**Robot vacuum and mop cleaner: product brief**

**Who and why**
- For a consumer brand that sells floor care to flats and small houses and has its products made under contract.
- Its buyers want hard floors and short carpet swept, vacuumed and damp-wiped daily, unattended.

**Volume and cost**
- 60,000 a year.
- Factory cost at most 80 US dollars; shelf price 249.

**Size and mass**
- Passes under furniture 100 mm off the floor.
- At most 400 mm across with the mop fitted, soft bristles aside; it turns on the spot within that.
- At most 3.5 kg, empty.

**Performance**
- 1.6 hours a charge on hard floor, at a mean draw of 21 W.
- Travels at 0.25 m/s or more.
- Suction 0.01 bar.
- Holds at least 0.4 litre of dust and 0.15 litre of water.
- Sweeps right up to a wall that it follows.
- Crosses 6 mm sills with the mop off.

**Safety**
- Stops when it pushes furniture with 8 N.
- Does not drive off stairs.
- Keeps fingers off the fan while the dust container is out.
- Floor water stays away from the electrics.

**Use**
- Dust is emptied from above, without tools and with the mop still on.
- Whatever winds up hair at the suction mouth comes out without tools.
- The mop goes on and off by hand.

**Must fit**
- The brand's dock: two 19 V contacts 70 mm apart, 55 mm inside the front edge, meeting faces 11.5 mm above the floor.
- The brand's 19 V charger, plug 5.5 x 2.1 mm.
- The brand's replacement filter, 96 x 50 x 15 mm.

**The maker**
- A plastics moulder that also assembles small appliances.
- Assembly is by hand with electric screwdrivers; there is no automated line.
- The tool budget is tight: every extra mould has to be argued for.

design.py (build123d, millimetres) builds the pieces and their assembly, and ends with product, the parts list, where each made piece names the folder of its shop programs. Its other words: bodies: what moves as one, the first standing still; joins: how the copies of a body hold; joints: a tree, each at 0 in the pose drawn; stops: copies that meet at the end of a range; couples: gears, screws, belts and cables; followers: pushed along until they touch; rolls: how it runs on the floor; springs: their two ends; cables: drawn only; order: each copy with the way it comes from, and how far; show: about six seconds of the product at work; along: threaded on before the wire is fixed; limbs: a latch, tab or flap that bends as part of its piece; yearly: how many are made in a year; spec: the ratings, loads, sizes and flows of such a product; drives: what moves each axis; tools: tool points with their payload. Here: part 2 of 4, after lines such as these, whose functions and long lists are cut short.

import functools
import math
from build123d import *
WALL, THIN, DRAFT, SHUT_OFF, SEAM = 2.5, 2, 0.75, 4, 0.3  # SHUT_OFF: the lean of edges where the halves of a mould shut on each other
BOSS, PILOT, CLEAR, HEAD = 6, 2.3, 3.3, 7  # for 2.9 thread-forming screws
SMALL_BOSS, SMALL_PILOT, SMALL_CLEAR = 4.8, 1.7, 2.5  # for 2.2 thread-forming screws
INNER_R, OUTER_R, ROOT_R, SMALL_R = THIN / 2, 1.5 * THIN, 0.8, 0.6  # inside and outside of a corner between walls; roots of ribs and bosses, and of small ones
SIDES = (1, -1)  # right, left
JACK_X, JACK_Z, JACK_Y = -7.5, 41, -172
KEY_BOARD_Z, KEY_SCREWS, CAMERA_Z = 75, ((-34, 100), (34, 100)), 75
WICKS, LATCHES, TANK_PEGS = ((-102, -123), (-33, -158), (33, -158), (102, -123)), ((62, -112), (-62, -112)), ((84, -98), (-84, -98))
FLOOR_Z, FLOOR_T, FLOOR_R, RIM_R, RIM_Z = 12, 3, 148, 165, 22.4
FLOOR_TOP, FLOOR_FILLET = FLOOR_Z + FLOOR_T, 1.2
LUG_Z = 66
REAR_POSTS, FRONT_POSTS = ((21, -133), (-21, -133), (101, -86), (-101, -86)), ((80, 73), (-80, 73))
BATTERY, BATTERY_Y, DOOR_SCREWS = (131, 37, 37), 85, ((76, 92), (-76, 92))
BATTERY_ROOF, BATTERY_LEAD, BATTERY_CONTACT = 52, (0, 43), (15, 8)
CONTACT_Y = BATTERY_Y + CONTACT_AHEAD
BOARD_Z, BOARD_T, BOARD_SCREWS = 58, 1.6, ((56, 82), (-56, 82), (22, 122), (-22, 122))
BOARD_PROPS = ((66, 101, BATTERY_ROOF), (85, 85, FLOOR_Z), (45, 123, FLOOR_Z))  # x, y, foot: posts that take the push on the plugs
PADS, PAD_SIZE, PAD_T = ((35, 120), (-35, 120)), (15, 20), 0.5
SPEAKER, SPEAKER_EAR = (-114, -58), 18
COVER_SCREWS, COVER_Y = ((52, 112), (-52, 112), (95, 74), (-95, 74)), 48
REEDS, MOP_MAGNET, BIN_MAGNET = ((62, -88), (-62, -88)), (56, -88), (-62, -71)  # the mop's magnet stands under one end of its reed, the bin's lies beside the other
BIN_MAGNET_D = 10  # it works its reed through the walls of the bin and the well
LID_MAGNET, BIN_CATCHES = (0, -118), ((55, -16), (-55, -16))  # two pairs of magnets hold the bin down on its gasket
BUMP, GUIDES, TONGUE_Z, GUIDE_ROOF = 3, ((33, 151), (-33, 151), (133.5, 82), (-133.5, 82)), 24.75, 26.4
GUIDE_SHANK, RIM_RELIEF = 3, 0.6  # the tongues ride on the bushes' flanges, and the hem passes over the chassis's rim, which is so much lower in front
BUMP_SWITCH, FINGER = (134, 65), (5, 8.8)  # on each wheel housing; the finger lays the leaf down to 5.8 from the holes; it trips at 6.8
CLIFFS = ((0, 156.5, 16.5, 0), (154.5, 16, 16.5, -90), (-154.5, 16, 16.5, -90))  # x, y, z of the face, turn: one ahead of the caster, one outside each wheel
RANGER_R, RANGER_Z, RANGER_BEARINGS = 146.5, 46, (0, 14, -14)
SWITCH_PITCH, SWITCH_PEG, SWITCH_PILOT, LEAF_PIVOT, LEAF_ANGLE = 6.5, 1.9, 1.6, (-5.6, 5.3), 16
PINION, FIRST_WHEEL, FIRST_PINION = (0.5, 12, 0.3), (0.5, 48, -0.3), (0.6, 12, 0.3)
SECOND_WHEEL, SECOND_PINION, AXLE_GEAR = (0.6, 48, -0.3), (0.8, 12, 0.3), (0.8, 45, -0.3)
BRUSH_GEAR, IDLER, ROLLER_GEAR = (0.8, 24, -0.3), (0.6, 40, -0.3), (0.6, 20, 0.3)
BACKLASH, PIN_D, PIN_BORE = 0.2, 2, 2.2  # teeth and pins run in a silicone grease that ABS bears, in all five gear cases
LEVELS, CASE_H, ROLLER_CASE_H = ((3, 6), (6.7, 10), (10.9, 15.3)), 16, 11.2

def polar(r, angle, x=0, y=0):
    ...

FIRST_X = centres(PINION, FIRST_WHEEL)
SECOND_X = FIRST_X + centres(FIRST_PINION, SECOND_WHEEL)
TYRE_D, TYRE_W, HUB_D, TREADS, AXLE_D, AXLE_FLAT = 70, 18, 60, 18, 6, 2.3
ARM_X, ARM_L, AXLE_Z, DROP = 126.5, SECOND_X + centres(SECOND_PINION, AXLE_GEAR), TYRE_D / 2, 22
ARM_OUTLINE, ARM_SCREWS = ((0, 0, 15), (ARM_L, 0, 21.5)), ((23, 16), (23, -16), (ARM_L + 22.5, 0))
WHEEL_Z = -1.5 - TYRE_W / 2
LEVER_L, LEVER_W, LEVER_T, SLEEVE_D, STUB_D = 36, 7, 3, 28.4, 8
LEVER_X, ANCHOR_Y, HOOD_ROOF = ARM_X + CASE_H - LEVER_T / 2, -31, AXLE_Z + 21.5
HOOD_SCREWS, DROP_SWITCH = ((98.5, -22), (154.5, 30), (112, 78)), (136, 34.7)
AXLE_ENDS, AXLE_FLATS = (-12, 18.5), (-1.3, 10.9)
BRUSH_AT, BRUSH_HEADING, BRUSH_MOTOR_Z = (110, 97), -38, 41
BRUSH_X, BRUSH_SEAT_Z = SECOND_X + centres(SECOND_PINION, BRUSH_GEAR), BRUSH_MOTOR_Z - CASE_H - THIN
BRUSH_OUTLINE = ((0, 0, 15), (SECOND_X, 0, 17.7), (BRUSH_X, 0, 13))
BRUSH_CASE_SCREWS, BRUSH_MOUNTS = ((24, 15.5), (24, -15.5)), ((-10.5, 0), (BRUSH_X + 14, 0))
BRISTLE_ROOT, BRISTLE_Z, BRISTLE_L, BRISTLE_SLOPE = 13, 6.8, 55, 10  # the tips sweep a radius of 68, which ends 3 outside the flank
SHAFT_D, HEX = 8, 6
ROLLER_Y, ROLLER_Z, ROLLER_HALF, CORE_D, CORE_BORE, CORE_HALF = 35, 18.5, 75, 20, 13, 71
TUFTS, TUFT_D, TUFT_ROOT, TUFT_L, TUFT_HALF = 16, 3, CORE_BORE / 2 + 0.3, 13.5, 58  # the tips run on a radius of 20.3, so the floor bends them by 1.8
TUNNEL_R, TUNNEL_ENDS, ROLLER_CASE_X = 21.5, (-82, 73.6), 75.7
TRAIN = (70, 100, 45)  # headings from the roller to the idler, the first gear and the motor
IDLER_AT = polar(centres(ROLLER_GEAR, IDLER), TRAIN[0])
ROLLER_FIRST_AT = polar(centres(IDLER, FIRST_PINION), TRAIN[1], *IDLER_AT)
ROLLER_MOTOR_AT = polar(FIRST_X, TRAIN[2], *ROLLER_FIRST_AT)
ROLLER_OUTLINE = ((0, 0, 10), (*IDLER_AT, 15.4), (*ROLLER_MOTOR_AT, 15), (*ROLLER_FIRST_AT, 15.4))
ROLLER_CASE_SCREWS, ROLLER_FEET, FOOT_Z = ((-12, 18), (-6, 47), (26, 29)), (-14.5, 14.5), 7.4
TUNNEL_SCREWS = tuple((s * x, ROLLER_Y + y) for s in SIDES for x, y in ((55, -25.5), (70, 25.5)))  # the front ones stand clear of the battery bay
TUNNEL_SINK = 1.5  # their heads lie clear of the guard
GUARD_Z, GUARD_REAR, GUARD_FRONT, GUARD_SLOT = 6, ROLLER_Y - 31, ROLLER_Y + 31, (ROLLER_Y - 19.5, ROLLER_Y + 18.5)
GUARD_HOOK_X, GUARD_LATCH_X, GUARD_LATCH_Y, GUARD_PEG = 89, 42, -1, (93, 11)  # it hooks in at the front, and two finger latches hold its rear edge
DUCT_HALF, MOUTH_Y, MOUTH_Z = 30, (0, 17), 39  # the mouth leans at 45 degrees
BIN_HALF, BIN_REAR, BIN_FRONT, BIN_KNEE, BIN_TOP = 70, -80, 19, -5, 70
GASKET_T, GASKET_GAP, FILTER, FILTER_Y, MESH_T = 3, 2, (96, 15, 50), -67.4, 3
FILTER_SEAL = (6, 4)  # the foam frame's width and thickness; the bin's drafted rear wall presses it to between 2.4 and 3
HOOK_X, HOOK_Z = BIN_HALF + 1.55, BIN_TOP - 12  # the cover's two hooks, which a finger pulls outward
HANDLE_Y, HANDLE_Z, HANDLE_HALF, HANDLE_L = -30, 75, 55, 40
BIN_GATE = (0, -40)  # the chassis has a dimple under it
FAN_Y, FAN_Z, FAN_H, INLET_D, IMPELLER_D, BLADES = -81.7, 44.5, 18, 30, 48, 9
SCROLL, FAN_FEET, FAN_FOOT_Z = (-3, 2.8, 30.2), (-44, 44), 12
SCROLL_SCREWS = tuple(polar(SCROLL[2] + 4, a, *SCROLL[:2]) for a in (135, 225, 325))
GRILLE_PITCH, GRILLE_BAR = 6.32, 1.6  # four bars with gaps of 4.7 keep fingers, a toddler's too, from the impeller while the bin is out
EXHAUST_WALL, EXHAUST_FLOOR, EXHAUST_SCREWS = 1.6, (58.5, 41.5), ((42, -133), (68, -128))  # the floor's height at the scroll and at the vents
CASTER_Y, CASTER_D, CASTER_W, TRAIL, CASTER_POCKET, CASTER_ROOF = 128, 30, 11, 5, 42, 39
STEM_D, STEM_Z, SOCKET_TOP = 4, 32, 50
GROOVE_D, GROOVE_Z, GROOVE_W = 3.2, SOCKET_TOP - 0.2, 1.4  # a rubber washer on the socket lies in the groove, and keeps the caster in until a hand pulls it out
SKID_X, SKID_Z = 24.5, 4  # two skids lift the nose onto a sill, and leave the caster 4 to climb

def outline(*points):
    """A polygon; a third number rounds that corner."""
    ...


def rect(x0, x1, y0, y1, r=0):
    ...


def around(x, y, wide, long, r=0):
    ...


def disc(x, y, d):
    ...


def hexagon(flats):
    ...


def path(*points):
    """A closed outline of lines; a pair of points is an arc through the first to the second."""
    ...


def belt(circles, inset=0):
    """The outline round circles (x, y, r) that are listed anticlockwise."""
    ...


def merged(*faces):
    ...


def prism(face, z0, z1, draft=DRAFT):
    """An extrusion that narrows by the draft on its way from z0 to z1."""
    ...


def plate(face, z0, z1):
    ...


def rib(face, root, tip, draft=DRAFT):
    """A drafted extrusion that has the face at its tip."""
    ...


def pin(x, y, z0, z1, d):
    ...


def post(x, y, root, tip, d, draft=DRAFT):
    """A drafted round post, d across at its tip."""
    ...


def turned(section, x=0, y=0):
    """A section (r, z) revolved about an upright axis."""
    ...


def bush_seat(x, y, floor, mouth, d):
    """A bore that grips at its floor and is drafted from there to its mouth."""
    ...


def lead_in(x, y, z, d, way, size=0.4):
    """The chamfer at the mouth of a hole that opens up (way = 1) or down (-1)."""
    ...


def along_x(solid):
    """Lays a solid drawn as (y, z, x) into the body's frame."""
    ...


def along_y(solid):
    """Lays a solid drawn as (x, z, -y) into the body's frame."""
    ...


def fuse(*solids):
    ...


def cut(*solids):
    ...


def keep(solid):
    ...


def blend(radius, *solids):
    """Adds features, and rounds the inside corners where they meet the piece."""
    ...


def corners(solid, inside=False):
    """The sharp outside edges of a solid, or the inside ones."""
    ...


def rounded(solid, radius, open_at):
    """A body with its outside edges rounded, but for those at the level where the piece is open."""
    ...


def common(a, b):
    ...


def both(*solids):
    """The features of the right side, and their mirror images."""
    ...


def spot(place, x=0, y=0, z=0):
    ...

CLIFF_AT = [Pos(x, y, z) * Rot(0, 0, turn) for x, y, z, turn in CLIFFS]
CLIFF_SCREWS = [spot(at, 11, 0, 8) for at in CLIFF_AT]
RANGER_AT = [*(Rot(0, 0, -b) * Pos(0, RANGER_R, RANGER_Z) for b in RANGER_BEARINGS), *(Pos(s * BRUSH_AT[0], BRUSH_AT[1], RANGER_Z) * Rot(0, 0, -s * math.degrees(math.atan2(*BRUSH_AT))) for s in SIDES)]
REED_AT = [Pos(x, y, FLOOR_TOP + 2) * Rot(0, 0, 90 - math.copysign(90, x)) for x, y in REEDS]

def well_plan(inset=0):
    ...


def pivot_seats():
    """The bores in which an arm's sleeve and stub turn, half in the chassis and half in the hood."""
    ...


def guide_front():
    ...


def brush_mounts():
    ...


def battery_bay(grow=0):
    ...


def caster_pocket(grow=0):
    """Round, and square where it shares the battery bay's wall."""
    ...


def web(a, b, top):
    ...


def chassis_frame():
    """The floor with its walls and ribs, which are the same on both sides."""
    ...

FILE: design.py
def make_chassis():
    speaker_z = FLOOR_TOP + 4
    rangers = [spot(at) for at in RANGER_AT[:3]]
    tied = [(s * x, y, AXLE_Z) for s in SIDES for x, y in HOOD_SCREWS]
    bosses = [*((x, FAN_Y - FAN_FOOT_Z, FAN_Z - 1.25) for x in FAN_FEET), *((x, y, EXHAUST_FLOOR[1] - EXHAUST_WALL) for x, y in EXHAUST_SCREWS)]
    blind = [*((x, y, FLOOR_Z) for x, y in DOOR_SCREWS + COVER_SCREWS), *((x, y, GUIDE_ROOF + 0.7) for x, y in GUIDES)]
    small = [CLIFF_SCREWS[0], *rangers, *(spot(at, 11, 0, 5) for at in REED_AT), *((x, y, BOARD_Z) for x, y in BOARD_SCREWS[2:]), *((SPEAKER[0] + s * SPEAKER_EAR, SPEAKER[1], speaker_z) for s in SIDES)]
    wells = [*((x, y, LUG_Z) for x, y in REAR_POSTS + FRONT_POSTS), *((x, y, BRUSH_SEAT_Z) for x, y in brush_mounts())]
    with BuildPart() as chassis:
        add(chassis_frame())
        # screw bosses, the caster's socket and the props of the main board
        blend(SMALL_R, *(post(x, y, FLOOR_Z, z, BOSS, 0.5) for x, y, z in bosses), *(post(x, y, FLOOR_Z, z + 9.5, BOSS) for x, y, z in blind), *(post(x, y, FLOOR_Z, z, SMALL_BOSS, 0.5) for x, y, z in small),
              *(post(x, y, BATTERY_ROOF, BOARD_Z, SMALL_BOSS) for x, y in BOARD_SCREWS[:2]), post(0, CASTER_Y, FLOOR_Z, SOCKET_TOP, 9), *both(*(post(x, y, foot, BOARD_Z, 3, 0.5) for x, y, foot in BOARD_PROPS)))
        # the rib that backs the charging socket, and the speaker's seat
        blend(SMALL_R, web((JACK_X, JACK_Y + 15), (JACK_X, -147), JACK_Z - 2.5))
        fuse(post(*SPEAKER, FLOOR_Z, FLOOR_TOP + 1, 29))
        # the underside, and the rooms that open downward
        cut(turned(outline((0, 0), (RIM_R + 5, 0), (RIM_R + 5, RIM_Z - 2.4), (RIM_R, RIM_Z - 2.4), (FLOOR_R, FLOOR_Z), (0, FLOOR_Z))))
        cut(*both(prism(well_plan(THIN), AXLE_Z + 0.1, 5, 0.5)), rounded(rib(battery_bay(), 5, BATTERY_ROOF), INNER_R, 5), rounded(rib(caster_pocket(), 5, CASTER_ROOF), INNER_R, 5),
            *(common(rounded(rib(rect(x - 6.8, x + 6.8, y - 8.5, y + 26), 5, GUIDE_ROOF), SMALL_R, 5), guide_front()) for x, y in GUIDES), *(rounded(post(x, y, 5, z - THIN, HEAD), SMALL_R, 5) for x, y, z in wells))
        cut(*both(*pivot_seats()), rounded(pin(*SPEAKER, FLOOR_TOP, 20, 25), SMALL_R, 20), pin(*BIN_GATE, FLOOR_TOP - 0.6, 20, 8))
        # room for the bumper's hem
        cut(common(turned(rect(RIM_R - 2.5, RIM_R + 1, RIM_Z - RIM_RELIEF, RIM_Z + 1)), plate(rect(-200, 200, 0, 200), 20, 25)))
        # openings in the floor
        mouth = merged(rect(*TUNNEL_ENDS, ROLLER_Y - TUNNEL_R, ROLLER_Y + TUNNEL_R), rect(-96, 0, ROLLER_Y - 7.5, ROLLER_Y + 7.5), rect(0, 96, ROLLER_Y - 11, ROLLER_Y + 11))
        cut(plate(mouth, 5, FLOOR_TOP + 1), *(pin(s * BRUSH_AT[0], BRUSH_AT[1], 5, 21, 15.4) for s in SIDES), *(plate(around(0, 0, 14.5, 7.5), -5, 7).moved(at) for at in CLIFF_AT),
            *(plate(rect(x - 5.2, x + 5.2, y, y + 2.6), 5, 16) for x, y in LATCHES), *(pin(x, y, 5, 16, 6) for x, y in TANK_PEGS),
            *(plate(around(x, y + s * (PAD_SIZE[1] - PAD_T) / 2, 6, 1.2), 5, 16) for x, y in PADS for s in SIDES),
            *(pin(*polar(r, 60 * k, *SPEAKER), 5, 16, 3) for r, n in ((0, 1), (7, 6)) for k in range(n)), plate(around(BATTERY_LEAD[0], CONTACT_Y, *(v + 0.2 for v in BATTERY_CONTACT)), 45, 60),
            *(pin(x, y, 5, 16, 6.1) for x, y in BIN_CATCHES))
        # windows for the guard's hooks, latches and pegs
        cut(*both(plate(rect(GUARD_HOOK_X - 4.5, GUARD_HOOK_X + 4.5, GUARD_FRONT - 5.2, GUARD_FRONT + 0.2), 5, 16), plate(rect(GUARD_LATCH_X - 7.5, GUARD_LATCH_X + 7.5, GUARD_LATCH_Y, GUARD_REAR + 2), 5, 16), pin(*GUARD_PEG, 5, 16, 4.3)))
        # screw holes
        cut(*(pin(x, y, max(z - 14, FLOOR_TOP + 5), z + 1, PILOT) for x, y, z in tied + bosses), *(pin(x, y, z - 1, z + 8.3, PILOT) for x, y, z in blind), *(pin(x, y, z - 6 - 2 * (z > RANGER_Z), z + 1, SMALL_PILOT) for x, y, z in CLIFF_SCREWS[1:] + small[:-2]),
            *(pin(x, y, FLOOR_Z + 1, z + 1, SMALL_PILOT) for x, y, z in small[-2:]), *(pin(x, y, BATTERY_ROOF - 1, BOARD_Z + 1, SMALL_PILOT) for x, y in BOARD_SCREWS[:2]),
            *(pin(x, y, 5, FLOOR_Z + TUNNEL_SINK, HEAD - 0.5) for x, y in TUNNEL_SCREWS),
            *(pin(x, y, z - 3, z + 1, CLEAR + 0.3) for x, y, z in wells), pin(0, CASTER_Y, 20, SOCKET_TOP, STEM_D + 0.2), lead_in(0, CASTER_Y, CASTER_ROOF, STEM_D + 0.2, -1, 0.6),
            *(pin(x, y, 5, FLOOR_TOP + 1, CLEAR + 0.3) for x, y in (*TUNNEL_SCREWS, *((ROLLER_CASE_X + FOOT_Z, ROLLER_Y + y) for y in ROLLER_FEET))))
    return chassis.part


def door_plan(grow=0):
    ears = belt([(x + math.copysign(2.5, x), y, 5 + grow) for x, y in DOOR_SCREWS])
    return merged(around(0, BATTERY_Y + 1, BATTERY[0] + 7 + 2 * grow, BATTERY[1] + 3 + 2 * grow, 3 + grow), ears)


def cover_section():
    rise = (RIM_Z - 2.4 - FLOOR_Z) / (RIM_R - FLOOR_R) * 15
    return outline((0, FLOOR_Z - THIN), (FLOOR_R + 0.5, FLOOR_Z - THIN), (FLOOR_R + 15, FLOOR_Z + rise - 2.3), (FLOOR_R + 15, FLOOR_Z + rise - 0.1), (FLOOR_R + 0.2, FLOOR_Z), (0, FLOOR_Z))


def make_bottom_cover():
    with BuildPart() as cover:
        add(turned(cover_section()))
        keep(plate(rect(-170, 170, COVER_Y, 170), 5, 25))
        skid = outline((CASTER_Y + 18, FLOOR_Z - 1.5), (CASTER_Y - 16, FLOOR_Z - 1.5), (CASTER_Y - 3, SKID_Z, 6), (CASTER_Y + 5, SKID_Z, 6))
        fuse(*both(common(along_x(plate(skid, SKID_X - 3, SKID_X + 3)), rib(around(SKID_X, CASTER_Y, 1.8, 50), FLOOR_Z, SKID_Z - 1, 1))))
        cut(plate(guard_plan(-0.5), 5, 15), plate(door_plan(0.5), 5, 15), pin(0, CASTER_Y, 5, 20, CASTER_POCKET + 2), *(pin(s * BRUSH_AT[0], BRUSH_AT[1], 5, 20, 24) for s in SIDES),
            *(plate(around(x, y, PAD_SIZE[0] + 2, PAD_SIZE[1] + 2, 2), 5, 15) for x, y in PADS), plate(around(*CLIFFS[0][:2], 14, 7, 1), 5, 20), *(pin(x, y, 5, 15, CLEAR + 0.3) for x, y in COVER_SCREWS))
        cut(*(pin(x, y, 5, 22, HEAD) for x, y in FRONT_POSTS + GUIDES))  # ways for the driver to the screws of the top and the bumper
        cut(*both(plate(rect(ARM_X - 2, ARM_X + CASE_H + 4, COVER_Y - 5, COVER_Y + 7, 2), 5, 20)))  # room for a dropped arm
    return cover.part


def make_battery_door():
    with BuildPart() as door:
        extrude(door_plan().moved(Pos(0, 0, FLOOR_Z - THIN)), THIN, dir=(0, 0, 1))
        fuse(*(rib(around(0, BATTERY_Y + y, BATTERY[0], 1.4), FLOOR_Z, FLOOR_Z + 1.5) for y in (-16, -9, 9, 16)))
        cut(*(pin(x, y, 5, 15, CLEAR) for x, y in DOOR_SCREWS))
    return door.part


def make_battery_pad():
    with BuildPart() as pad:
        extrude(around(0, 0, 36, 28, 2), 2, dir=(0, 0, 1))
    return pad.part


PAD_TAB, PAD_BARB, PAD_LEG = 5.4, 0.7, 12.1  # the two legs snap through the floor
BLADE_W, BLADE_L, DETENT_D, DETENT_BACK = 4.8, 6.5, 1.4, 3.2  # and each ends in an IEC 61210 tab 4.8 x 0.5


def pad_tab():
    """Half of a tab's outline, as (half width, height above the pad's face)."""
    barb = PAD_T + FLOOR_T + 0.1
    return [(PAD_TAB / 2, barb), (PAD_TAB / 2 + PAD_BARB, barb), (PAD_TAB / 2 + PAD_BARB, barb + 0.4), (BLADE_W / 2, PAD_LEG - BLADE_L), (BLADE_W / 2, PAD_LEG - 0.8), (BLADE_W / 2 - 0.8, PAD_LEG)]


def make_charging_pad():
    w, l = PAD_SIZE
    with BuildPart() as pad:
        channel = outline((-l / 2, PAD_LEG), (-l / 2, 0, 2 * PAD_T), (l / 2, 0, 2 * PAD_T), (l / 2, PAD_LEG), (l / 2 - PAD_T, PAD_LEG), (l / 2 - PAD_T, PAD_T, PAD_T), (PAD_T - l / 2, PAD_T, PAD_T), (PAD_T - l / 2, PAD_LEG))
        add(along_x(plate(channel, -w / 2, w / 2)))
        half = [(PAD_TAB / 2, -1), *pad_tab()]
        keep(along_y(plate(outline(*half, *((-x, z) for x, z in reversed(half))), -l, l)))
        extrude(around(0, 0, w, l - 3, 1.5), PAD_T, dir=(0, 0, 1))
        cut(pin(0, 0, -1, 1, 1.5), along_y(pin(0, PAD_LEG - DETENT_BACK, -l, l, DETENT_D)))
    return pad.part


def make_guide_bush():
    with BuildPart() as bush:
        add(turned(outline((CLEAR / 2, -4.9), (4.8, -4.9), (4.8, -GUIDE_SHANK), (3, -GUIDE_SHANK), (2.95, -0.3), (2.7, 0), (CLEAR / 2, 0))))
    return bush.part


def board_outline():
    """The main board's edge, with a tongue under the two power sockets."""
    half = [(16, 56), (16, 66), (70, 66), (70, 82), (94, 82), (94, 108), (54, 108), (54, 139)]
    return [*half, *((-x, y) for x, y in reversed(half))]


# Keyed sockets round the main board's edge, as (x, y, turn); those of the battery and the main switch lie flat and open to the rear
SOCKETS = {"battery": (8.5, 70, 0), "main switch": (-9.5, 70, 0), "roller motor": (45.5, 71, 0), "fan": (58, 71, 0), "charging socket": (-36, 70.5, 0), "speaker": (-62, 71, 180),
           "key board": (-62, 97, 90), "camera": (39.5, 108.5, 180), "charging pads": (12.5, 134.5, 180), "front cliff sensor": (-13.5, 134.5, 180), "front obstacle sensor": (0, 134.5, 180)}
for s, side in zip(SIDES, ("right", "left")):
    SOCKETS |= {f"{side} {name}": (s * x, y, s * turn) for name, x, y, turn in (
        ("reed sensor", 79, 86.5, 0), ("wheel motor", 89.5, 90, 90), ("drop switch", 89.5, 101.5, 90), ("bumper switch", 80, 104.5, 180), ("cliff sensor", 71, 104.5, 180),
        ("brush motor", 49.5, 114, 90), ("corner sensor", 49.5, 130, 90), ("obstacle sensor", 35.5, 134.5, 180))}
KEY_SOCKET = (-46, 97)


def make_main_board():
    with BuildPart() as board:
        extrude(outline(*((x, y, 2) for x, y in board_outline())), BOARD_T, dir=(0, 0, 1))
        cut(*(pin(x, y, -1, 3, 2.7) for x, y in BOARD_SCREWS))
    return board.part


KEY_BOARD = (-50, 50, 78, 106)


def make_key_board():
    with BuildPart() as board:
        extrude(rect(*KEY_BOARD, 2), BOARD_T, dir=(0, 0, 1))
        cut(*(pin(x, y, -1, 3, 2.7) for x, y in KEY_SCREWS))
    return board.part


# The caster
def make_caster_fork():
    top, cheek = STEM_Z + WALL, CASTER_W / 2 + 2.9
    with BuildPart() as fork:
        add(prism(rect(-cheek - 1, cheek + 1, -TRAIL - 5.5, 6, 1), STEM_Z, top))
        fuse(post(0, 0, top, CASTER_ROOF - 0.8, 9), *both(rib(rect(CASTER_W / 2 + 0.6, cheek, -TRAIL - 4, -TRAIL + 8), STEM_Z, CASTER_D / 2 - 3.5, 0.5)))
        cut(pin(0, 0, STEM_Z, CASTER_ROOF, STEM_D - 0.12), lead_in(0, 0, STEM_Z, STEM_D, -1), along_x(pin(-TRAIL, CASTER_D / 2, -10, 10, 3.2)))
    return fork.part


def make_caster_roller():
    r, w = CASTER_D / 2, CASTER_W / 2
    with BuildPart() as roller:
        add(turned(path((1.48, -w), (3.2, -w), (3.4, -1), (r - 2.6, -1), (r - 2.4, -w + 0.5), (r - 1, -w + 0.5), ((r, 0), (r - 1, w - 0.5)), (r - 2.4, w - 0.5), (r - 2.6, 1), (3.4, 1), (3.2, w), (1.48, w))))
    return roller.part


def stem_profile():
    r, tip = STEM_D / 2, GROOVE_Z + GROOVE_W - STEM_Z + 2.2
    return [(0, -1.2), (3.2, -1.2), (3.5, -0.9), (3.5, 0), (r, 0), (r, tip - 0.4), (r - 0.4, tip), (0, tip)]


def make_caster_stem():
    with BuildPart() as stem:
        add(turned(outline(*stem_profile())))
        cut(turned(rect(GROOVE_D / 2, 3, GROOVE_Z - STEM_Z, GROOVE_Z - STEM_Z + GROOVE_W)))
    return stem.part


# Gears
def teeth(gear, gap_first=False):
    """An involute outline at 20 degrees, with a tooth (or a gap) on +x."""
    m, z, shift = gear
    pitch, press = m * z / 2, math.radians(20)
    base, tip, root = pitch * math.cos(press), pitch + m * (1 + shift), pitch - m * (1.25 - shift)
    involute = lambda a: math.tan(a) - a
    half = lambda r: math.degrees((math.pi / 2 + 2 * shift * math.tan(press) - BACKLASH / 2) / z + involute(press) - involute(math.acos(min(base / r, 1))))
    low = base if base > root + 0.1 else root
    points = []
    for k in range(z):
        at = lambda r, side: polar(r, 360 * (k + gap_first / 2) / z + side * half(r))
        points += [at(root, -1), at(low, -1), (at((low + tip) / 2, -1), at(tip, -1)), at(tip, 1), (at((low + tip) / 2, 1), at(low, 1)), at(root, 1)]
    return path(*points)


def meshed(turn, driver, heading, follower):
    """How far a follower with a gap on +x is turned, when its driver with a tooth on +x stands at turn."""
    return heading + 180 - (turn - heading) * driver[1] / follower[1]


def d_section(d, flat):
    half = math.sqrt(d * d / 4 - flat * flat)
    return path((half, flat), (-half, flat), ((0, -d / 2), (half, flat)))


def web_groove(gear, hub_r, z0, z1):
    rim = gear[0] * (gear[1] / 2 - 1.25 + gear[2]) - 1.6
    return turned(outline((hub_r + 0.1, z0), (rim - 0.1, z0), (rim, z1), (hub_r, z1)))


def pinion(shaft):
    with BuildPart() as gear:
        extrude(teeth(PINION).moved(Pos(0, 0, 2.4)), 4, dir=(0, 0, 1))
        cut(plate(d_section(shaft - 0.04, shaft / 2 - 0.32), 0, 8), lead_in(0, 0, 2.4, shaft, -1, 0.25))
    return gear.part


def make_motor_pinion():
    return pinion(2)


def make_roller_pinion():
    return pinion(2.3)


def compound_gear(wheel, small, level, top):
    low, high = LEVELS[level]
    with BuildPart() as gear:
        extrude(teeth(wheel, True).moved(Pos(0, 0, low)), high - low, dir=(0, 0, 1))
        cut(web_groove(wheel, small[0] * (small[1] / 2 + 1.3) + 0.4, low + 1.6, high + 0.1))
        extrude(teeth(small).moved(Pos(0, 0, high)), top - high, dir=(0, 0, 1))
        cut(pin(0, 0, 0, 20, PIN_BORE))
    return gear.part


def make_first_gear():
    return compound_gear(FIRST_WHEEL, FIRST_PINION, 0, 10.5)


def make_second_gear():
    return compound_gear(SECOND_WHEEL, SECOND_PINION, 1, 15.5)


def make_axle_gear():
    low, high = LEVELS[2]
    with BuildPart() as gear:
        extrude(teeth(AXLE_GEAR).moved(Pos(0, 0, low)), high - low, dir=(0, 0, 1))
        cut(web_groove(AXLE_GEAR, 5.6, low + 2, high + 0.1), plate(d_section(AXLE_D - 0.11, AXLE_FLAT - 0.02), 0, 20), lead_in(0, 0, high, AXLE_D, 1, 0.3))
    return gear.part


def make_idler_gear():
    low, high = LEVELS[1]
    with BuildPart() as gear:
        extrude(teeth(IDLER, True).moved(Pos(0, 0, low)), high - low, dir=(0, 0, 1))
        cut(web_groove(IDLER, 3, low + 1.6, high + 0.1))
        fuse(pin(0, 0, high, 10.5, 5))
        cut(pin(0, 0, 0, 20, PIN_BORE))
    return gear.part


def make_roller_gear():
    with BuildPart() as gear:
        extrude(teeth(ROLLER_GEAR).moved(Pos(0, 0, LEVELS[1][0])), 4, dir=(0, 0, 1))
        fuse(post(0, 0, LEVELS[1][0], -0.3, SHAFT_D - 0.3, 0.5), prism(hexagon(HEX), -0.3, -6, 1))
        cut(post(0, 0, 11, -4.5, 3, 2))
    return gear.part


def make_brush_gear():
    low, high = LEVELS[2]
    neck, tip = BRUSH_MOTOR_Z - 11.3, BRUSH_MOTOR_Z - 6
    with BuildPart() as gear:
        extrude(teeth(BRUSH_GEAR, True).moved(Pos(0, 0, low)), high - low, dir=(0, 0, 1))
        cut(web_groove(BRUSH_GEAR, 5.2, low + 2, high + 0.1))
        fuse(post(0, 0, high, neck, SHAFT_D - 0.4, 0.5), prism(hexagon(HEX), neck, tip, 0.75))
        cut(post(0, 0, low - 0.1, tip - 8, 3.6, 1), pin(0, 0, tip - 6.5, tip + 1, SMALL_PILOT))
    return gear.part


# Gear cases: the motor stands on z = 0, the gears lie on steel pins between tub and lid
def gear_tub(circles, high, screws, pins, motor, holes, hole_d, boss_d, outer_r=OUTER_R, under=()):
    """motor: (x, y, heading of its two screws); pins: (x, y, top of the pin's boss); under: what stands on the motor's side."""
    deep = {BOSS: 9.6, SMALL_BOSS: 5.2}
    room = belt(circles, THIN).cut(*(disc(x, y, d - 0.1) for x, y, d in screws)).faces().sort_by(SortBy.AREA)[-1]
    room = room.fillet_2d(1.3 * INNER_R, [v for v in room.vertices() if any(math.dist((v.X, v.Y), (x, y)) < d / 2 for x, y, d in screws)])
    with BuildPart() as tub:
        add(rounded(prism(belt(circles), high, 0), outer_r, high))
        fuse(*(post(x, y, high, 0, d) for x, y, d in screws), *under)
        cut(rounded(prism(room, high + 0.1, THIN), INNER_R, high + 0.1))
        blend(SMALL_R, *(post(x, y, 1, top, 4.8) for x, y, top in pins))
        cut(*(pin(x, y, 1, 12, PIN_D - 0.02) for x, y, _ in pins), *(lead_in(x, y, top, PIN_D, 1, 0.3) for x, y, top in pins), *(post(x, y, high + 1, high - deep[d], (PILOT if d == BOSS else SMALL_PILOT) - 0.1) for x, y, d in screws),
            *(post(x, y, -0.1, high - deep[d] - 1.4, d - 3.1) for x, y, d in screws),
            pin(*motor[:2], -1, 3, boss_d + 0.2), *(pin(*polar(s * holes / 2, motor[2], *motor[:2]), -1, 3, hole_d) for s in SIDES))
    return tub.part


def gear_lid(circles, high, screws, pins, keeper=(-3.4, 0)):
    """keeper: the post that keeps the pinion on the motor's shaft."""
    with BuildPart() as lid:
        with BuildSketch(Plane.XY.offset(high)):
            add(belt(circles))
            add([disc(x, y, d + 0.6) for x, y, d in screws])
        extrude(amount=THIN)
        fuse(*(post(x, y, high, low, 4.8) for x, y, low in pins), post(*keeper, high, 7, 2.2))
        cut(*(post(x, y, 5, high + 1.1, PIN_D + 0.1, 0.6) for x, y, _ in pins), *(lead_in(x, y, low, PIN_D + 0.22, -1, 0.3) for x, y, low in pins), *(pin(x, y, high - 1, high + 3, CLEAR if d == BOSS else SMALL_CLEAR) for x, y, d in screws))
    return lid.part


def sized(spots, d):
    return [(x, y, d) for x, y in spots]


TUB_PINS, LID_PINS = ((FIRST_X, 0, 2.8), (SECOND_X, 0, 6.5)), ((FIRST_X, 0, 10.7), (SECOND_X, 0, 15.7))


def wheel_arm(side):
    # the sleeve round the motor is the arm's inner journal
    sleeve = turned(outline((11, 0), (11, 4), (15.6, 4), (15.6, 0), (SLEEVE_D / 2 + 0.05, 0, INNER_R), (SLEEVE_D / 2 - 0.18, -24), (12.58, -24), (12.35, 0, SMALL_R)))
    with BuildPart() as arm:
        add(gear_tub(ARM_OUTLINE, CASE_H, sized(ARM_SCREWS, SMALL_BOSS), TUB_PINS, (0, 0, 90), 17, 3.3, 6.4, under=[common(sleeve, prism(belt(ARM_OUTLINE), CASE_H, -24))]))
        # seat of the axle's bush; spring lever
        blend(INNER_R, post(ARM_L, 0, 1, 10.3, 13.8))
        fuse(post(ARM_L, 0, 0, -0.6, 13.8))
        eye = -side * LEVER_L
        lever = merged(belt(((0, -side * 16.7, LEVER_W / 2), (0, eye, LEVER_W / 2))), outline(*((x, -side * y) for x, y in ((-10, 9), (15, 9), (15, 16.4), (3, 20.5), (-3, 20.5))[::-side])))
        fuse(plate(lever.cut(belt(ARM_OUTLINE, 1)).faces()[0], CASE_H - LEVER_T, CASE_H), rib(around(0, -side * 17, 1.6, 6), CASE_H - 1, 1))
        cut(bush_seat(ARM_L, 0, 0.5, 12, 9.92), pin(ARM_L, 0, -1, 1, 8), lead_in(ARM_L, 0, 10.3, 10.2, 1), pin(0, eye, 10, 20, 3))
    return arm.part


def make_right_arm():
    return wheel_arm(1)


def make_left_arm():
    return wheel_arm(-1)


def make_arm_cover():
    with BuildPart() as cover:
        add(gear_lid(ARM_OUTLINE, CASE_H, sized(ARM_SCREWS, SMALL_BOSS), LID_PINS))
        fuse(post(0, 0, CASE_H + THIN, CASE_H + 6, STUB_D - 0.1), pin(0, 0, CASE_H + THIN, CASE_H + 2.6, 12), post(ARM_L, 0, CASE_H + THIN, CASE_H + 4, 11))
        cut(post(0, 0, CASE_H - 1, CASE_H + 4, 4), pin(ARM_L, 0, CASE_H - 1, CASE_H + 2.8, 6.94), lead_in(ARM_L, 0, CASE_H, 7, -1))
    return cover.part


def make_axle():
    (start, end), r, shoulder = AXLE_ENDS, AXLE_D / 2 - 0.015, LEVELS[2][1]
    with BuildPart() as axle:
        add(turned(outline((0, start), (r - 0.4, start), (r, start + 0.4), (r, shoulder - 0.3), (r - 0.3, shoulder), (1.985, shoulder), (1.985, end - 0.4), (1.585, end), (0, end))))
        cut(plate(rect(-5, 5, AXLE_FLAT, 5), start - 1, AXLE_FLATS[0]), plate(rect(-5, 5, AXLE_FLAT, 5), AXLE_FLATS[1], end))
        cut(turned(outline((0, start), (1.5, start), (1.5, start + 7), (1.25, start + 7), (1.25, start + 9), (0, start + 9.75))))  # M3
    return axle.part


def make_wheel_hub():
    w, floor = TYRE_W / 2, AXLE_ENDS[0] - WHEEL_Z
    with BuildPart() as hub:
        fuse(post(0, 0, 0, w, HUB_D - 0.2), post(0, 0, 0, -w, HUB_D - 0.2))
        cut(*(rounded(post(0, 0, s * (w + 0.1), s * 1, HUB_D - 4.4), INNER_R, s * (w + 0.1)) for s in SIDES))
        blend(INNER_R, post(0, 0, 0, w + 0.2, 10.5), post(0, 0, 0, -w, 11))
        blend(ROOT_R, *(rib(rect(4.8, HUB_D / 2 - 1.2, -0.6, 0.6), 0, s * (w - 1.5)).moved(Rot(0, 0, 60 * k)) for s in SIDES for k in range(6)))
        cut(rib(d_section(AXLE_D + 0.01, AXLE_FLAT + 0.02), w + 1, floor, 0.6), lead_in(0, 0, w + 0.2, AXLE_D + 0.2, 1, 0.3), pin(0, 0, -w, 0, 3.3), post(0, 0, -w - 0.1, floor - WALL, HEAD))
    return hub.part


def make_tyre():
    r, step = TYRE_D / 2, 360 / TREADS
    points = [p for k in range(TREADS) for p in (polar(r - 2, step * (k - 0.36)), polar(r, step * (k - 0.3)), (polar(r, step * k), polar(r, step * (k + 0.3))), polar(r - 2, step * (k + 0.36)))]
    with BuildPart() as tyre:
        fuse(prism(path(*points), 0, TYRE_W / 2).moved(Rot(0, 0, step / 2)), prism(path(*points), 0, -TYRE_W / 2))
        cut(post(0, 0, 0, TYRE_W / 2, HUB_D - 0.2), post(0, 0, 0, -TYRE_W / 2, HUB_D - 0.2))
    return tyre.part


def hood_body(inset=0):
    k, low, roof = inset, AXLE_Z - bool(inset), HOOD_ROOF + THIN - inset
    box = prism(well_plan(k), low, 80, 0.5)
    arch = belt(((0, AXLE_Z, 39.3), (ARM_L - 3, AXLE_Z, 21)), k)
    fender = common(along_x(plate(arch, 90, 140)), prism(rect(90, 128.3 - k, -50, 80), low, 80, 0.5))
    body = common(box, plate(rect(90, 160, -50, 80), low, roof).fuse(fender))
    return rounded(body.fillet(INNER_R + k, corners(body, True)), OUTER_R - k, low)


def make_right_hood():
    top, lean = HOOD_ROOF + THIN, math.radians(DROP)
    stop = ARM_L - (top - AXLE_Z) * math.tan(lean) - LEVER_W / 2 / math.cos(lean)
    switches = (BUMP_SWITCH, DROP_SWITCH)
    with BuildPart() as hood:
        add(hood_body())
        blend(ROOT_R, *(plate(belt(((ex, ey, 4), (ex + (126 - ex) / 5, ey + (30 - ey) / 9, 4.5))), AXLE_Z, AXLE_Z + WALL) for ex, ey in HOOD_SCREWS))
        cut(hood_body(THIN))
        blend(INNER_R, post(LEVER_X, ANCHOR_Y, top - 1, AXLE_Z + LEVER_L - 3.6, BOSS), *(post(x - SWITCH_PITCH / 2, y, top - 1, HOOD_ROOF - 2.4, SMALL_BOSS) for x, y in switches))
        fuse(*(post(x + SWITCH_PITCH / 2, y, top, top + 3, SWITCH_PEG) for x, y in switches))
        gusset = outline((ANCHOR_Y, top - 1), (ANCHOR_Y + 52, top - 1), (ANCHOR_Y + 50, top + 1.2), (ANCHOR_Y + 5, top + 7.5), (ANCHOR_Y, top + 7.5))
        blend(SMALL_R, common(along_x(plate(gusset, LEVER_X - 2, LEVER_X + 2)), rib(around(LEVER_X, 0, 1.4, 100), top - 1, top + 8)))
        cut(*pivot_seats(), plate(rect(LEVER_X - 2.2, LEVER_X + 2.2, stop, ARM_L + LEVER_W / 2 + 1), HOOD_ROOF - 1, top + 1), *(pin(ex, ey, 30, 40, CLEAR + 0.3) for ex, ey in HOOD_SCREWS),
            pin(LEVER_X, ANCHOR_Y, top, 80, PILOT), *(pin(x - SWITCH_PITCH / 2, y, 50, top + 1, SWITCH_PILOT) for x, y in switches))
    return hood.part


def make_left_hood():
    with BuildPart() as hood:
        add(make_right_hood())
        mirror(about=Plane.YZ, mode=Mode.REPLACE)
    return hood.part


BRUSH_SCREWS = [*sized(BRUSH_CASE_SCREWS, SMALL_BOSS), *sized(BRUSH_MOUNTS, BOSS)]


def make_brush_case():
    with BuildPart() as case:
        add(gear_tub(BRUSH_OUTLINE + ((SECOND_X, 0, 17.7),), CASE_H, BRUSH_SCREWS, TUB_PINS, (0, 0, 90), 17, 2.8, 6.4))
        blend(ROOT_R, post(BRUSH_X, 0, 1, BRUSH_MOTOR_Z - RANGER_Z, SMALL_BOSS))
        cut(post(BRUSH_X, 0, -6, 0.8, SMALL_PILOT - 0.1))
    return case.part


def make_brush_cover():
    nose = BRUSH_MOTOR_Z - 11.6
    with BuildPart() as cover:
        add(gear_lid(BRUSH_OUTLINE + ((SECOND_X, 0, 17.7),), CASE_H, BRUSH_SCREWS, LID_PINS))
        fuse(post(BRUSH_X, 0, CASE_H + THIN, nose, 14.6))
        cut(bush_seat(BRUSH_X, 0, CASE_H + 11.5, CASE_H - 1, 10.91), pin(BRUSH_X, 0, 20, 35, SHAFT_D + 0.4), lead_in(BRUSH_X, 0, CASE_H, 11.2, -1))
    return cover.part


BRISTLE_AT = [Rot(0, 0, 120 * k) * Pos(BRISTLE_ROOT, 0, BRISTLE_Z) * Rot(0, 90 + BRISTLE_SLOPE, 0) for k in range(3)]


def make_bristles(bent=True):
    """A bundle that the floor bends up by nearly 5 at its tip."""
    slope, root, tip = math.radians(BRISTLE_SLOPE), 12, 1.9
    lift = bent * (tip + (BRISTLE_L * math.sin(slope) - BRISTLE_Z) / math.cos(slope))
    with BuildPart() as bundle:
        for u in (0, 0.3, 0.65, 1):
            with BuildSketch(Plane((-lift * u * u * (3 - u) / 2, 0, root + u * (BRISTLE_L - root)))):
                Circle(1.1 + u * (tip - 1.1))
        loft()
        fuse(pin(0, 0, 0, root, 2.2))
    return bundle.part


def make_brush_hub():
    with BuildPart() as hub:
        add(turned(outline((0, 4.5), (3, 4.5), (3.2, 3), (6, 3), (7, BRISTLE_Z + (BRISTLE_ROOT - 7) * math.tan(math.radians(BRISTLE_SLOPE))), (6, 11.3), (0, 11.3))))
        fuse(*(post(0, 0, -8, 10, 4.2, 1.5).moved(at) for at in BRISTLE_AT))
        cut(prism(hexagon(HEX + 0.05), 11.4, 6, 0.75), pin(0, 0, 0, 7, SMALL_CLEAR), *(pin(0, 0, 0, 12, 2.2).moved(at) for at in BRISTLE_AT))
    return hub.part


# The roller
ROLLER_PINS = ((*ROLLER_FIRST_AT, 2.8), (*IDLER_AT, 6.5))


def make_roller_case():
    foot = FLOOR_TOP - ROLLER_Z
    with BuildPart() as case:
        add(gear_tub(ROLLER_OUTLINE, ROLLER_CASE_H, sized(ROLLER_CASE_SCREWS, SMALL_BOSS), ROLLER_PINS, (*ROLLER_MOTOR_AT, TRAIN[2] + 90), 16, 2.8, 10, INNER_R))
        feet = [prism(rect(min(x + s * 3, x - s * 7), max(x + s * 3, x - s * 7), foot, foot + 9.5), ROLLER_CASE_H, 4, 0.5) for x, s in zip(ROLLER_FEET, (-1, 1))]
        fuse(*(f.cut(prism(belt(ROLLER_OUTLINE, 1), ROLLER_CASE_H + 1, 0)) for f in feet), post(0, 0, THIN, 6, 14), post(0, 0, 0, -0.45, 14))
        cut(bush_seat(0, 0, 0.5, 7, 10.91), pin(0, 0, -1, 2, SHAFT_D + 0.6), lead_in(0, 0, 6, 11.1, 1), *(along_y(pin(x, FOOT_Z, -foot - 8.3, 10, PILOT)) for x in ROLLER_FEET))
    return case.part


def make_roller_cover():
    with BuildPart() as cover:
        add(gear_lid(ROLLER_OUTLINE, ROLLER_CASE_H, sized(ROLLER_CASE_SCREWS, SMALL_BOSS), [(x, y, 10.7) for x, y, _ in ROLLER_PINS], polar(3.4, TRAIN[2], *ROLLER_MOTOR_AT)))
        fuse(pin(0, 0, 10.9, ROLLER_CASE_H, 8), post(0, 0, 10.9, 7, 3.5, 2), *(post(x, y, ROLLER_CASE_H + THIN, ROLLER_CASE_H + 3.2, 4.8) for x, y, _ in ROLLER_PINS))
        cut(*(post(x, y, 5, ROLLER_CASE_H + 2.1, PIN_D + 0.1, 0.6) for x, y, _ in ROLLER_PINS))
    return cover.part

def tuft_places():
    """Two rows in a chevron whose ends meet the floor first, which feeds the dirt to the middle."""
    pitch = 2 * TUFT_HALF / (TUFTS - 0.5)
    zs = [(row, -TUFT_HALF + pitch * (k + row / 2)) for row in (0, 1) for k in range(TUFTS)]
    return [Rot(0, 0, 180 * row - 2 * abs(z)) * Pos(TUFT_ROOT, 0, z) * Rot(0, 90, 0) for row, z in zs]


def make_roller_core():
    with BuildPart() as core:
        Cylinder(CORE_D / 2, 2 * CORE_HALF)
        Hole(CORE_BORE / 2)
        cut(*(pin(0, 0, -1.5, 5, TUFT_D).moved(at) for at in tuft_places()))
    return core.part


def make_tuft():
    bent = min(TUFT_L, ROLLER_Z - TUFT_ROOT)  # each is drawn as short as the floor bends it
    with BuildPart() as tuft:
        add(turned(outline((0, 0), (TUFT_D / 2 + 0.04, 0), (TUFT_D / 2 + 0.04, 3.4), (3.3, bent - 0.4), (0, bent))))
    return tuft.part


def roller_cap():
    with BuildPart() as cap:
        fuse(post(0, 0, CORE_HALF, ROLLER_HALF, CORE_D - 0.1), post(0, 0, CORE_HALF, CORE_HALF - 5.5, CORE_BORE - 0.15, 0.5))
        cut(turned(outline((6.4, CORE_HALF + 1.8), (8.2, CORE_HALF + 1.8), (8.3, ROLLER_HALF), (6.3, ROLLER_HALF))))  # catches hair before the bearing
    return cap.part


def make_drive_cap():
    with BuildPart() as cap:
        add(roller_cap())
        cut(prism(hexagon(HEX + 0.2), ROLLER_HALF + 0.1, ROLLER_HALF - 7, 1))
    return cap.part


def make_idle_cap():
    with BuildPart() as cap:
        add(roller_cap())
        cut(pin(0, 0, ROLLER_HALF - 8, 80, 2.96), lead_in(0, 0, ROLLER_HALF, 3, 1), turned(outline((3.1, CORE_HALF - 5.5), (4.9, CORE_HALF - 5.5), (4.75, CORE_HALF + 1), (3.25, CORE_HALF + 1))))
    return cap.part


def arch(r, low, y=0, z=0, lean=2):
    """A round top on sides that lean out on their way down."""
    a, b = polar(r, lean, y, z), polar(r, 180 - lean, y, z)
    out = (a[1] - low) * math.tan(math.radians(lean))
    return path((a[0] + out, low), a, ((y, z + r), b), (b[0] - out, low))


def make_roller_bearing():
    with BuildPart() as block:
        add(prism(arch(6.9, FLOOR_Z - ROLLER_Z), 0, 12.5, 0.5))
        cut(prism(arch(5, FLOOR_Z - ROLLER_Z + 1.9), 12.6, 2, 0.75).cut(post(0, 0, 1, 13, 6.4)), post(0, 0, -1, 13, 3.2, 0.6), lead_in(0, 0, 0, 3.5, -1, 0.3))
    return block.part


def tunnel_body(inset=0):
    low = FLOOR_TOP - bool(inset)
    ends = prism(rect(TUNNEL_ENDS[0] - THIN + inset, TUNNEL_ENDS[1] + THIN - inset, -20, 90), low, 50)
    return rounded(common(along_x(plate(arch(TUNNEL_R + THIN - inset, low, ROLLER_Y, ROLLER_Z), -100, 100)), ends), OUTER_R - inset, low)


def duct_side():
    """The corners (y, z) of the duct's outside; the first two bound its overhang."""
    (y0, y1), k = MOUTH_Y, 1.7
    return (y0 - k, MOUTH_Z + y0 - k), (ROLLER_Y - TUNNEL_R - 2.4, FLOOR_TOP), (ROLLER_Y + 7, FLOOR_TOP), (ROLLER_Y + 7, ROLLER_Z + 20), (y1 + k, MOUTH_Z + y1 + k)


def duct_body():
    return common(along_x(plate(outline(*duct_side()), -40, 40)), prism(rect(-DUCT_HALF - 2.6, DUCT_HALF + 2.6, -20, 60), FLOOR_TOP, 60))


def duct_throat():
    (y0, y1), heel = MOUTH_Y, ROLLER_Y - TUNNEL_R
    side = outline((y0, MOUTH_Z + y0), (heel, FLOOR_TOP), (y1, MOUTH_Z + y1 - 1.2), (y1 + 0.2, MOUTH_Z + y1 + 1.2), (y1 - 2, MOUTH_Z + y1 + 2), (y0, MOUTH_Z + y0 + 4))
    return common(along_x(plate(side, -40, 40)), prism(rect(-DUCT_HALF + 0.6, DUCT_HALF - 0.6, -20, 60), 62, 10, 0.5))


def bearing_hood():
    return common(along_x(plate(arch(9, FLOOR_TOP, ROLLER_Y, ROLLER_Z), -100, -70)), prism(rect(-88, -70, 0, 70), FLOOR_TOP, 40, 3))


def roller_door():
    """The notch for the roller's driven end; its sides lean, since the mould shuts there."""
    return along_x(plate(arch(CORE_D / 2 + 0.5, 10, ROLLER_Y, ROLLER_Z, SHUT_OFF), 70, 90))


def make_roller_housing():
    (_, y1), heel = MOUTH_Y, ROLLER_Y - TUNNEL_R
    with BuildPart() as housing:
        fuse(tunnel_body(), duct_body(), bearing_hood(), *(post(x, y, FLOOR_TOP, FLOOR_TOP + 9.5 + TUNNEL_SINK, BOSS - 0.4) for x, y in TUNNEL_SCREWS))
        roof = outline((heel - 0.1, FLOOR_TOP - 1.2), (ROLLER_Y + 3, FLOOR_TOP - 1.2), (ROLLER_Y + 3, ROLLER_Z + 20.3), (y1, MOUTH_Z + y1 - 1.2), (heel, FLOOR_TOP))
        cut(tunnel_body(THIN).cut(plate(rect(-DUCT_HALF, DUCT_HALF, 0, ROLLER_Y - 10), 0, 60)), common(along_x(plate(roof, -40, 40)), prism(rect(-DUCT_HALF - 0.6, DUCT_HALF + 0.6, -20, 60), 13, 60)), duct_throat())
        cut(along_x(plate(arch(7, 10, ROLLER_Y, ROLLER_Z), -95, -78)), roller_door(), *(pin(x, y, 10, FLOOR_TOP + 8.3 + TUNNEL_SINK, PILOT) for x, y in TUNNEL_SCREWS))
    return housing.part


def guard_plan(inset=0):
    return rect(inset - 100, 100 - inset, GUARD_REAR + inset, GUARD_FRONT - inset, 6 - inset)


def guard_ramp(lift=0):
    """The wedge under the guard's front edge, which rides over a sill."""
    y, z = ROLLER_Y + 23.5, GUARD_Z + lift
    return along_x(plate(outline((y - 5, z - 3), (y + 10, z - 3), (y + 10, z + 6)), -110, 110))


def guard_catch(side, x, wide):
    """A side view (y, z), drafted both ways from the guard's rim."""
    plan = around(x, ROLLER_Y, wide, 90)
    return common(along_x(plate(side, x - wide, x + wide)), prism(plan, FLOOR_Z, 30, 3).fuse(prism(plan, FLOOR_Z, 0, 3)))


def guard_hook():
    y, ledge = GUARD_FRONT, FLOOR_TOP + 0.1
    return guard_catch(outline((y - 2.4, FLOOR_Z - 1), (y - 0.5, FLOOR_Z - 1), (y, FLOOR_Z), (y + 0.05, ledge), (y + 2, ledge), (y + 1.9, ledge + 1), (y + 0.6, ledge + 2), (y - 2.1, ledge + 2)), GUARD_HOOK_X, 8)


def guard_latch():
    """A hairpin that stands on the rear wall; a finger presses its free leg, and the barb leaves the chassis's floor."""
    y, free, ledge, top = GUARD_REAR, GUARD_LATCH_Y, FLOOR_TOP + 0.1, 25
    side = outline((y + 1.6, FLOOR_Z), (y + 1.3, top, 2.8), (free + 0.2, top, 2.8), (free + 0.1, ledge + 3.5), (free - 0.8, ledge + 0.6), (free - 0.8, ledge), (free + 0.1, ledge), (free + 0.2, GUARD_Z + 0.5),
                   (free + 1.4, GUARD_Z + 0.5), (free + 1.65, top - 1.5, 1.3), (y - 0.15, top - 1.5, 1.3), (y, FLOOR_Z))
    return guard_catch(side, GUARD_LATCH_X, 14)


def make_roller_guard():
    with BuildPart() as guard:
        add(prism(guard_plan(), FLOOR_Z, GUARD_Z, 8))
        cut(prism(guard_plan(THIN), FLOOR_Z + 0.1, GUARD_Z + THIN, 8).cut(guard_ramp(2.3)))
        # locating pegs, and the ribs that carry and stop the roller's bearing
        fuse(*both(post(*GUARD_PEG, GUARD_Z + 1, FLOOR_TOP, 3.8, 1)), *(rib(around(x, ROLLER_Y, 1.5, 12), GUARD_Z + 1, FLOOR_Z) for x in (-78, -85)), rib(around(-89.3, ROLLER_Y, 1.8, 10), GUARD_Z + 1, ROLLER_Z - 1))
        cut(guard_ramp(), plate(rect(-73, 73, *GUARD_SLOT, 1), 5, 9))
        fuse(*both(guard_hook(), guard_latch()))
    return guard.part


def make_guard_lip():
    with BuildPart() as lip:
        extrude(rect(-71.5, 71.5, 0.5, GUARD_Z + THIN, 0.5), 1, dir=(0, 0, 1))
    return lip.part


# The dust bin
def bin_body(inset=0):
    """Its rounded foot leads it past the fan's gasket."""
    k, top = inset, BIN_TOP + bool(inset)
    slope = MOUTH_Z + (GASKET_GAP + k) * math.sqrt(2)
    knee = BIN_KNEE - k
    step = outline((knee - 0.4, 0), (40, 0), (40, slope + 40), (knee, slope + knee, INNER_R + k))
    return rounded(prism(rect(-BIN_HALF + k, BIN_HALF - k, BIN_REAR + k, BIN_FRONT - k, 5 - k), top, FLOOR_TOP + k).cut(along_x(plate(step, -90, 90))).solid(), OUTER_R - k, top)


def make_dust_bin():
    wide, deep, _ = FILTER
    with BuildPart() as box:
        add(bin_body())
        fuse(plate(rect(-BIN_HALF - 1.5, BIN_HALF + 1.5, BIN_REAR - 0.8, BIN_FRONT + 1.5, 6), BIN_TOP - THIN, BIN_TOP),
             *both(*(prism(around(BIN_HALF + 0.2, HANDLE_Y + y, 2.6, 1.6), BIN_TOP - THIN, HOOK_Z) for y in (-3.5, 0, 3.5))))
        cut(bin_body(THIN))
        # channels whose lips press the filter's seal on the rear wall
        x, lip = wide / 2 + 0.7, FILTER_Y + deep / 2 + MESH_T + 0.47
        channel = outline((x, BIN_REAR + 1.6), (x + 1.2, BIN_REAR + 1.6), (x + 1.2, lip + 1.4, 2.5), (x - 4, lip + 1.4, 0.6), (x - 4, lip, 0.6), (x, lip, 1.3))
        blend(ROOT_R, *both(rib(channel, FLOOR_TOP + 1.5, BIN_TOP - 3, 0.5)), *(post(x, y, FLOOR_TOP + 1, FLOOR_TOP + 5, 9.6) for x, y in BIN_CATCHES))
        fuse(rib(around(*BIN_MAGNET, 6.5, BIN_MAGNET_D + 3.6, 1), FLOOR_TOP + 1.5, FLOOR_TOP + BIN_MAGNET_D + 2))
        cut(rib(around(*BIN_MAGNET, 3.02, BIN_MAGNET_D + 0.1), FLOOR_TOP - 1, FLOOR_TOP + BIN_MAGNET_D + 0.35), *(pin(x, y, FLOOR_TOP - 1, FLOOR_TOP + 3.4, 6.1) for x, y in BIN_CATCHES))
        cut(plate(rect(-DUCT_HALF + 3, DUCT_HALF - 3, MOUTH_Y[0] - 1, MOUTH_Y[1] - 3, 2), 30, 65), along_y(pin(0, FAN_Z, -BIN_REAR - 4, -BIN_REAR + 2, INLET_D + 2)))
    return box.part


def cover_window(s):
    return rib(around(s * (HOOK_X - 0.55), HANDLE_Y, 1.1, 10.4), BIN_TOP + THIN + 1, HOOK_Z - 0.15, 3)


def make_bin_cover():
    top, x, low = BIN_TOP + THIN, HOOK_X, HOOK_Z - 0.15
    with BuildPart() as cover:
        extrude(rect(-BIN_HALF - 3.9, BIN_HALF + 3.9, BIN_REAR - 0.8, BIN_FRONT + 1.5, 6).moved(Pos(0, 0, BIN_TOP)), THIN, dir=(0, 0, 1))
        lip = lambda k: rect(-BIN_HALF + k, BIN_HALF - k, BIN_REAR + k, BIN_FRONT - k, 5.5 - k)
        # a lip all round, and two ribs that keep the filter down and wedge its top against the seal
        face, roof = FILTER_Y + FILTER[1] / 2 + MESH_T, FLOOR_TOP + THIN + FILTER[2] + 0.3
        keeper = outline((face - 12, BIN_TOP), (face - 12, roof), (face + 0.05, roof), (face + 0.1, roof - 1.5), (face + 1.6, roof - 4), (face + 3, roof - 4), (face + 5, BIN_TOP))
        fuse(plate(lip(2.2), BIN_TOP - 2.5, BIN_TOP).cut(plate(lip(3.6), 60, 80)), *both(common(along_x(plate(keeper, 25, 35)), prism(around(30, face, 1.6, 40), BIN_TOP, 60))))
        hook = outline((x - 0.8, BIN_TOP), (x + 2.05, BIN_TOP), (x + 1.2, low - 5), (x + 0.3, low - 5), (x - 0.8, low - 0.8))
        fuse(*both(common(along_y(plate(hook, 0, 60)), prism(around(x, HANDLE_Y, 10, 10), BIN_TOP, 50, 1))))
        cut(*(cover_window(s) for s in SIDES))
        # eyes and rests of the handle
        fuse(*both(common(along_x(plate(arch(3.2, top, HANDLE_Y, HANDLE_Z, 5), 50, 65)), prism(rect(HANDLE_HALF + SEAM, HANDLE_HALF + 3, -50, 0), top, 80))),
             *(plate(around(s * 30, HANDLE_Y + k * (HANDLE_L - 4), 1.5, 6), top, HANDLE_Z - 1.5) for s in SIDES for k in SIDES))
        cut(along_x(pin(HANDLE_Y, HANDLE_Z, -70, 70, PIN_BORE)))
    return cover.part


def make_bin_handle():
    with BuildPart() as handle:
        with BuildSketch(Plane.XY.offset(-1.5)):
            add(outline((-HANDLE_HALF, 0), (-HANDLE_HALF, -HANDLE_L, 14), (HANDLE_HALF, -HANDLE_L, 14), (HANDLE_HALF, 0)))
            add(outline((6 - HANDLE_HALF, 1), (6 - HANDLE_HALF, 9 - HANDLE_L, 8), (HANDLE_HALF - 6, 9 - HANDLE_L, 8), (HANDLE_HALF - 6, 1)), mode=Mode.SUBTRACT)
        extrude(amount=3)
        fuse(*both(along_x(pin(0, 0, HANDLE_HALF - 6, HANDLE_HALF, 5.2))))
        cut(*both(along_x(pin(0, 0, HANDLE_HALF - 5, HANDLE_HALF + 1, PIN_D - 0.03))))
    return handle.part


def make_check_flap():
    with BuildPart() as flap:
        extrude(rect(-DUCT_HALF, DUCT_HALF, -11.5, 15, 2), 1, dir=(0, 0, 1))
    return flap.part


def make_filter_seal():
    wide, high = (size - 2 * INNER_R for size in FILTER[::2])  # clear of the bin's rounded corners
    with BuildPart() as seal:
        with BuildSketch():
            RectangleRounded(wide, high, 1)
            RectangleRounded(wide - 2 * FILTER_SEAL[0], high - 2 * FILTER_SEAL[0], 1, mode=Mode.SUBTRACT)
        extrude(amount=FILTER_SEAL[1])
    return seal.part


def make_duct_gasket():
    with BuildPart() as gasket:
        with BuildSketch():
            RectangleRounded(2 * DUCT_HALF + 7, 31, 2)
            RectangleRounded(2 * DUCT_HALF - 3, 22, 1, mode=Mode.SUBTRACT)
        extrude(amount=GASKET_T)
    return gasket.part


def ring(outer, inner, thick):
    with BuildPart() as washer:
        with BuildSketch():
            Circle(outer / 2)
            Circle(inner / 2, mode=Mode.SUBTRACT)
        extrude(amount=thick)
    return washer.part


def make_caster_keeper():
    return ring(9.5, GROOVE_D + 0.2, 1)


def make_fan_gasket():
    return ring(INLET_D + 14, INLET_D + 2, GASKET_T)


def make_fan_mount():
    return ring(36, 27.6, 4)


# The fan
def scroll_plan(inset=0, mouth=39):
    x, y, r = SCROLL
    r, floor = r + THIN - inset, 12 + inset
    tongue = (x + math.sqrt(r * r - (floor - y) ** 2), floor)
    face = path((mouth, floor), (mouth, y + r), (x, y + r), ((x, y - r), tongue))
    return face.fillet_2d(INNER_R + inset, [face.vertices().sort_by_distance((*tongue, 0))[0]])


def scroll_body():
    return common(rounded(prism(scroll_plan(0, 50), FAN_H, 0), OUTER_R, FAN_H), prism(rect(-60, 38.9, -60, 60), FAN_H, 0, 3))


def make_fan_housing():
    with BuildPart() as housing:
        add(scroll_body())
        blend(ROOT_R, *(post(x, y, FAN_H, FAN_H - 9, SMALL_BOSS + 1.4) for x, y in SCROLL_SCREWS), *(prism(rect(min(x + s * 4.5, s * 24), max(x + s * 4.5, s * 24), -1.25, 1.25), FAN_H, FAN_FOOT_Z - 4.5, 0.5) for x, s in zip(FAN_FEET, (-1, 1))))
        cut(rounded(prism(scroll_plan(THIN, 50), FAN_H + 0.1, THIN), INNER_R, FAN_H + 0.1), turned(outline((0, -1), (INLET_D / 2 + 2, -1), (INLET_D / 2, 1), (INLET_D / 2, 3), (0, 3))))
        fuse(*(prism(around(0, k * GRILLE_PITCH, INLET_D + 3, GRILLE_BAR), THIN, 0, 3) for k in (-1.5, -0.5, 0.5, 1.5)))
        cut(*(pin(x, y, FAN_H - 7, FAN_H + 1, SMALL_PILOT) for x, y in SCROLL_SCREWS), *(along_y(pin(x, FAN_FOOT_Z, -3, 3, CLEAR + 0.3)) for x in FAN_FEET))
    return housing.part


def make_fan_plate():
    with BuildPart() as back:
        with BuildSketch(Plane.XY.offset(FAN_H)):
            add(scroll_plan())
            add([disc(x, y, 7.5) for x, y in SCROLL_SCREWS])
        extrude(amount=WALL + 0.5)
        cut(pin(0, 0, 10, 30, 10.2), *(pin(x, y, 10, 30, SMALL_CLEAR) for x, y in SCROLL_SCREWS), *(pin(s * 9.5, 0, 10, 30, 2.8) for s in SIDES), *(pin(s * 9.5, 0, 10, FAN_H + 1.2, 5.6) for s in SIDES))
    return back.part


def make_impeller():
    back, r = FAN_H - 1.8, IMPELLER_D / 2
    blade = path(polar(10, 0), (polar(17, 26), polar(r - 0.3, 42)), polar(r - 0.3, 45), (polar(17, 31), polar(10, 8)))
    with BuildPart() as impeller:
        add(turned(outline((0, back), (r, back), (r, back - 1.5), (3.6, back - 1.5, 0.8), (3, back - 8), (0, back - 8))))
        with PolarLocations(0, BLADES):
            add(rib(blade, back - 1.4, THIN + 0.8, 0.8))
        cut(plate(d_section(2.33, 0.87), 0, 20), lead_in(0, 0, back, 2.3, 1, 0.3))
    return impeller.part


def exhaust_body(inset=0, top=86):
    """The trough that turns the scroll's air to the right group of vents; the deck and the shell are its roof and its end."""
    k, front, (high, low) = inset, FAN_Y - 0.1, (z - EXHAUST_WALL + inset for z in EXHAUST_FLOOR)
    plan = outline((38.2 + k, front - k), (60 - 0.56 * k, front - k, 14 - k), (107.5 - 1.17 * k, -160), (60, -190), (24.5 + 1.02 * k, -180), (39.3 + k, -103 - k / 10, 10 + k))
    side = outline((-70, top), (-70, high), (-100 - k / 2, high, 2.4 + k), (-113 - k / 2, low, 5.6 - k), (-200, low), (-200, top))
    return rounded(common(prism(plan, top, 30, 0.5), along_x(plate(side, 0, 120))), 1.5 * EXHAUST_WALL - k, top)


def exhaust_inlet():
    return rib(rect(37, 41.5, FAN_Y - FAN_H + 0.5, FAN_Y - THIN - 1.3), 90, EXHAUST_FLOOR[0], SHUT_OFF)
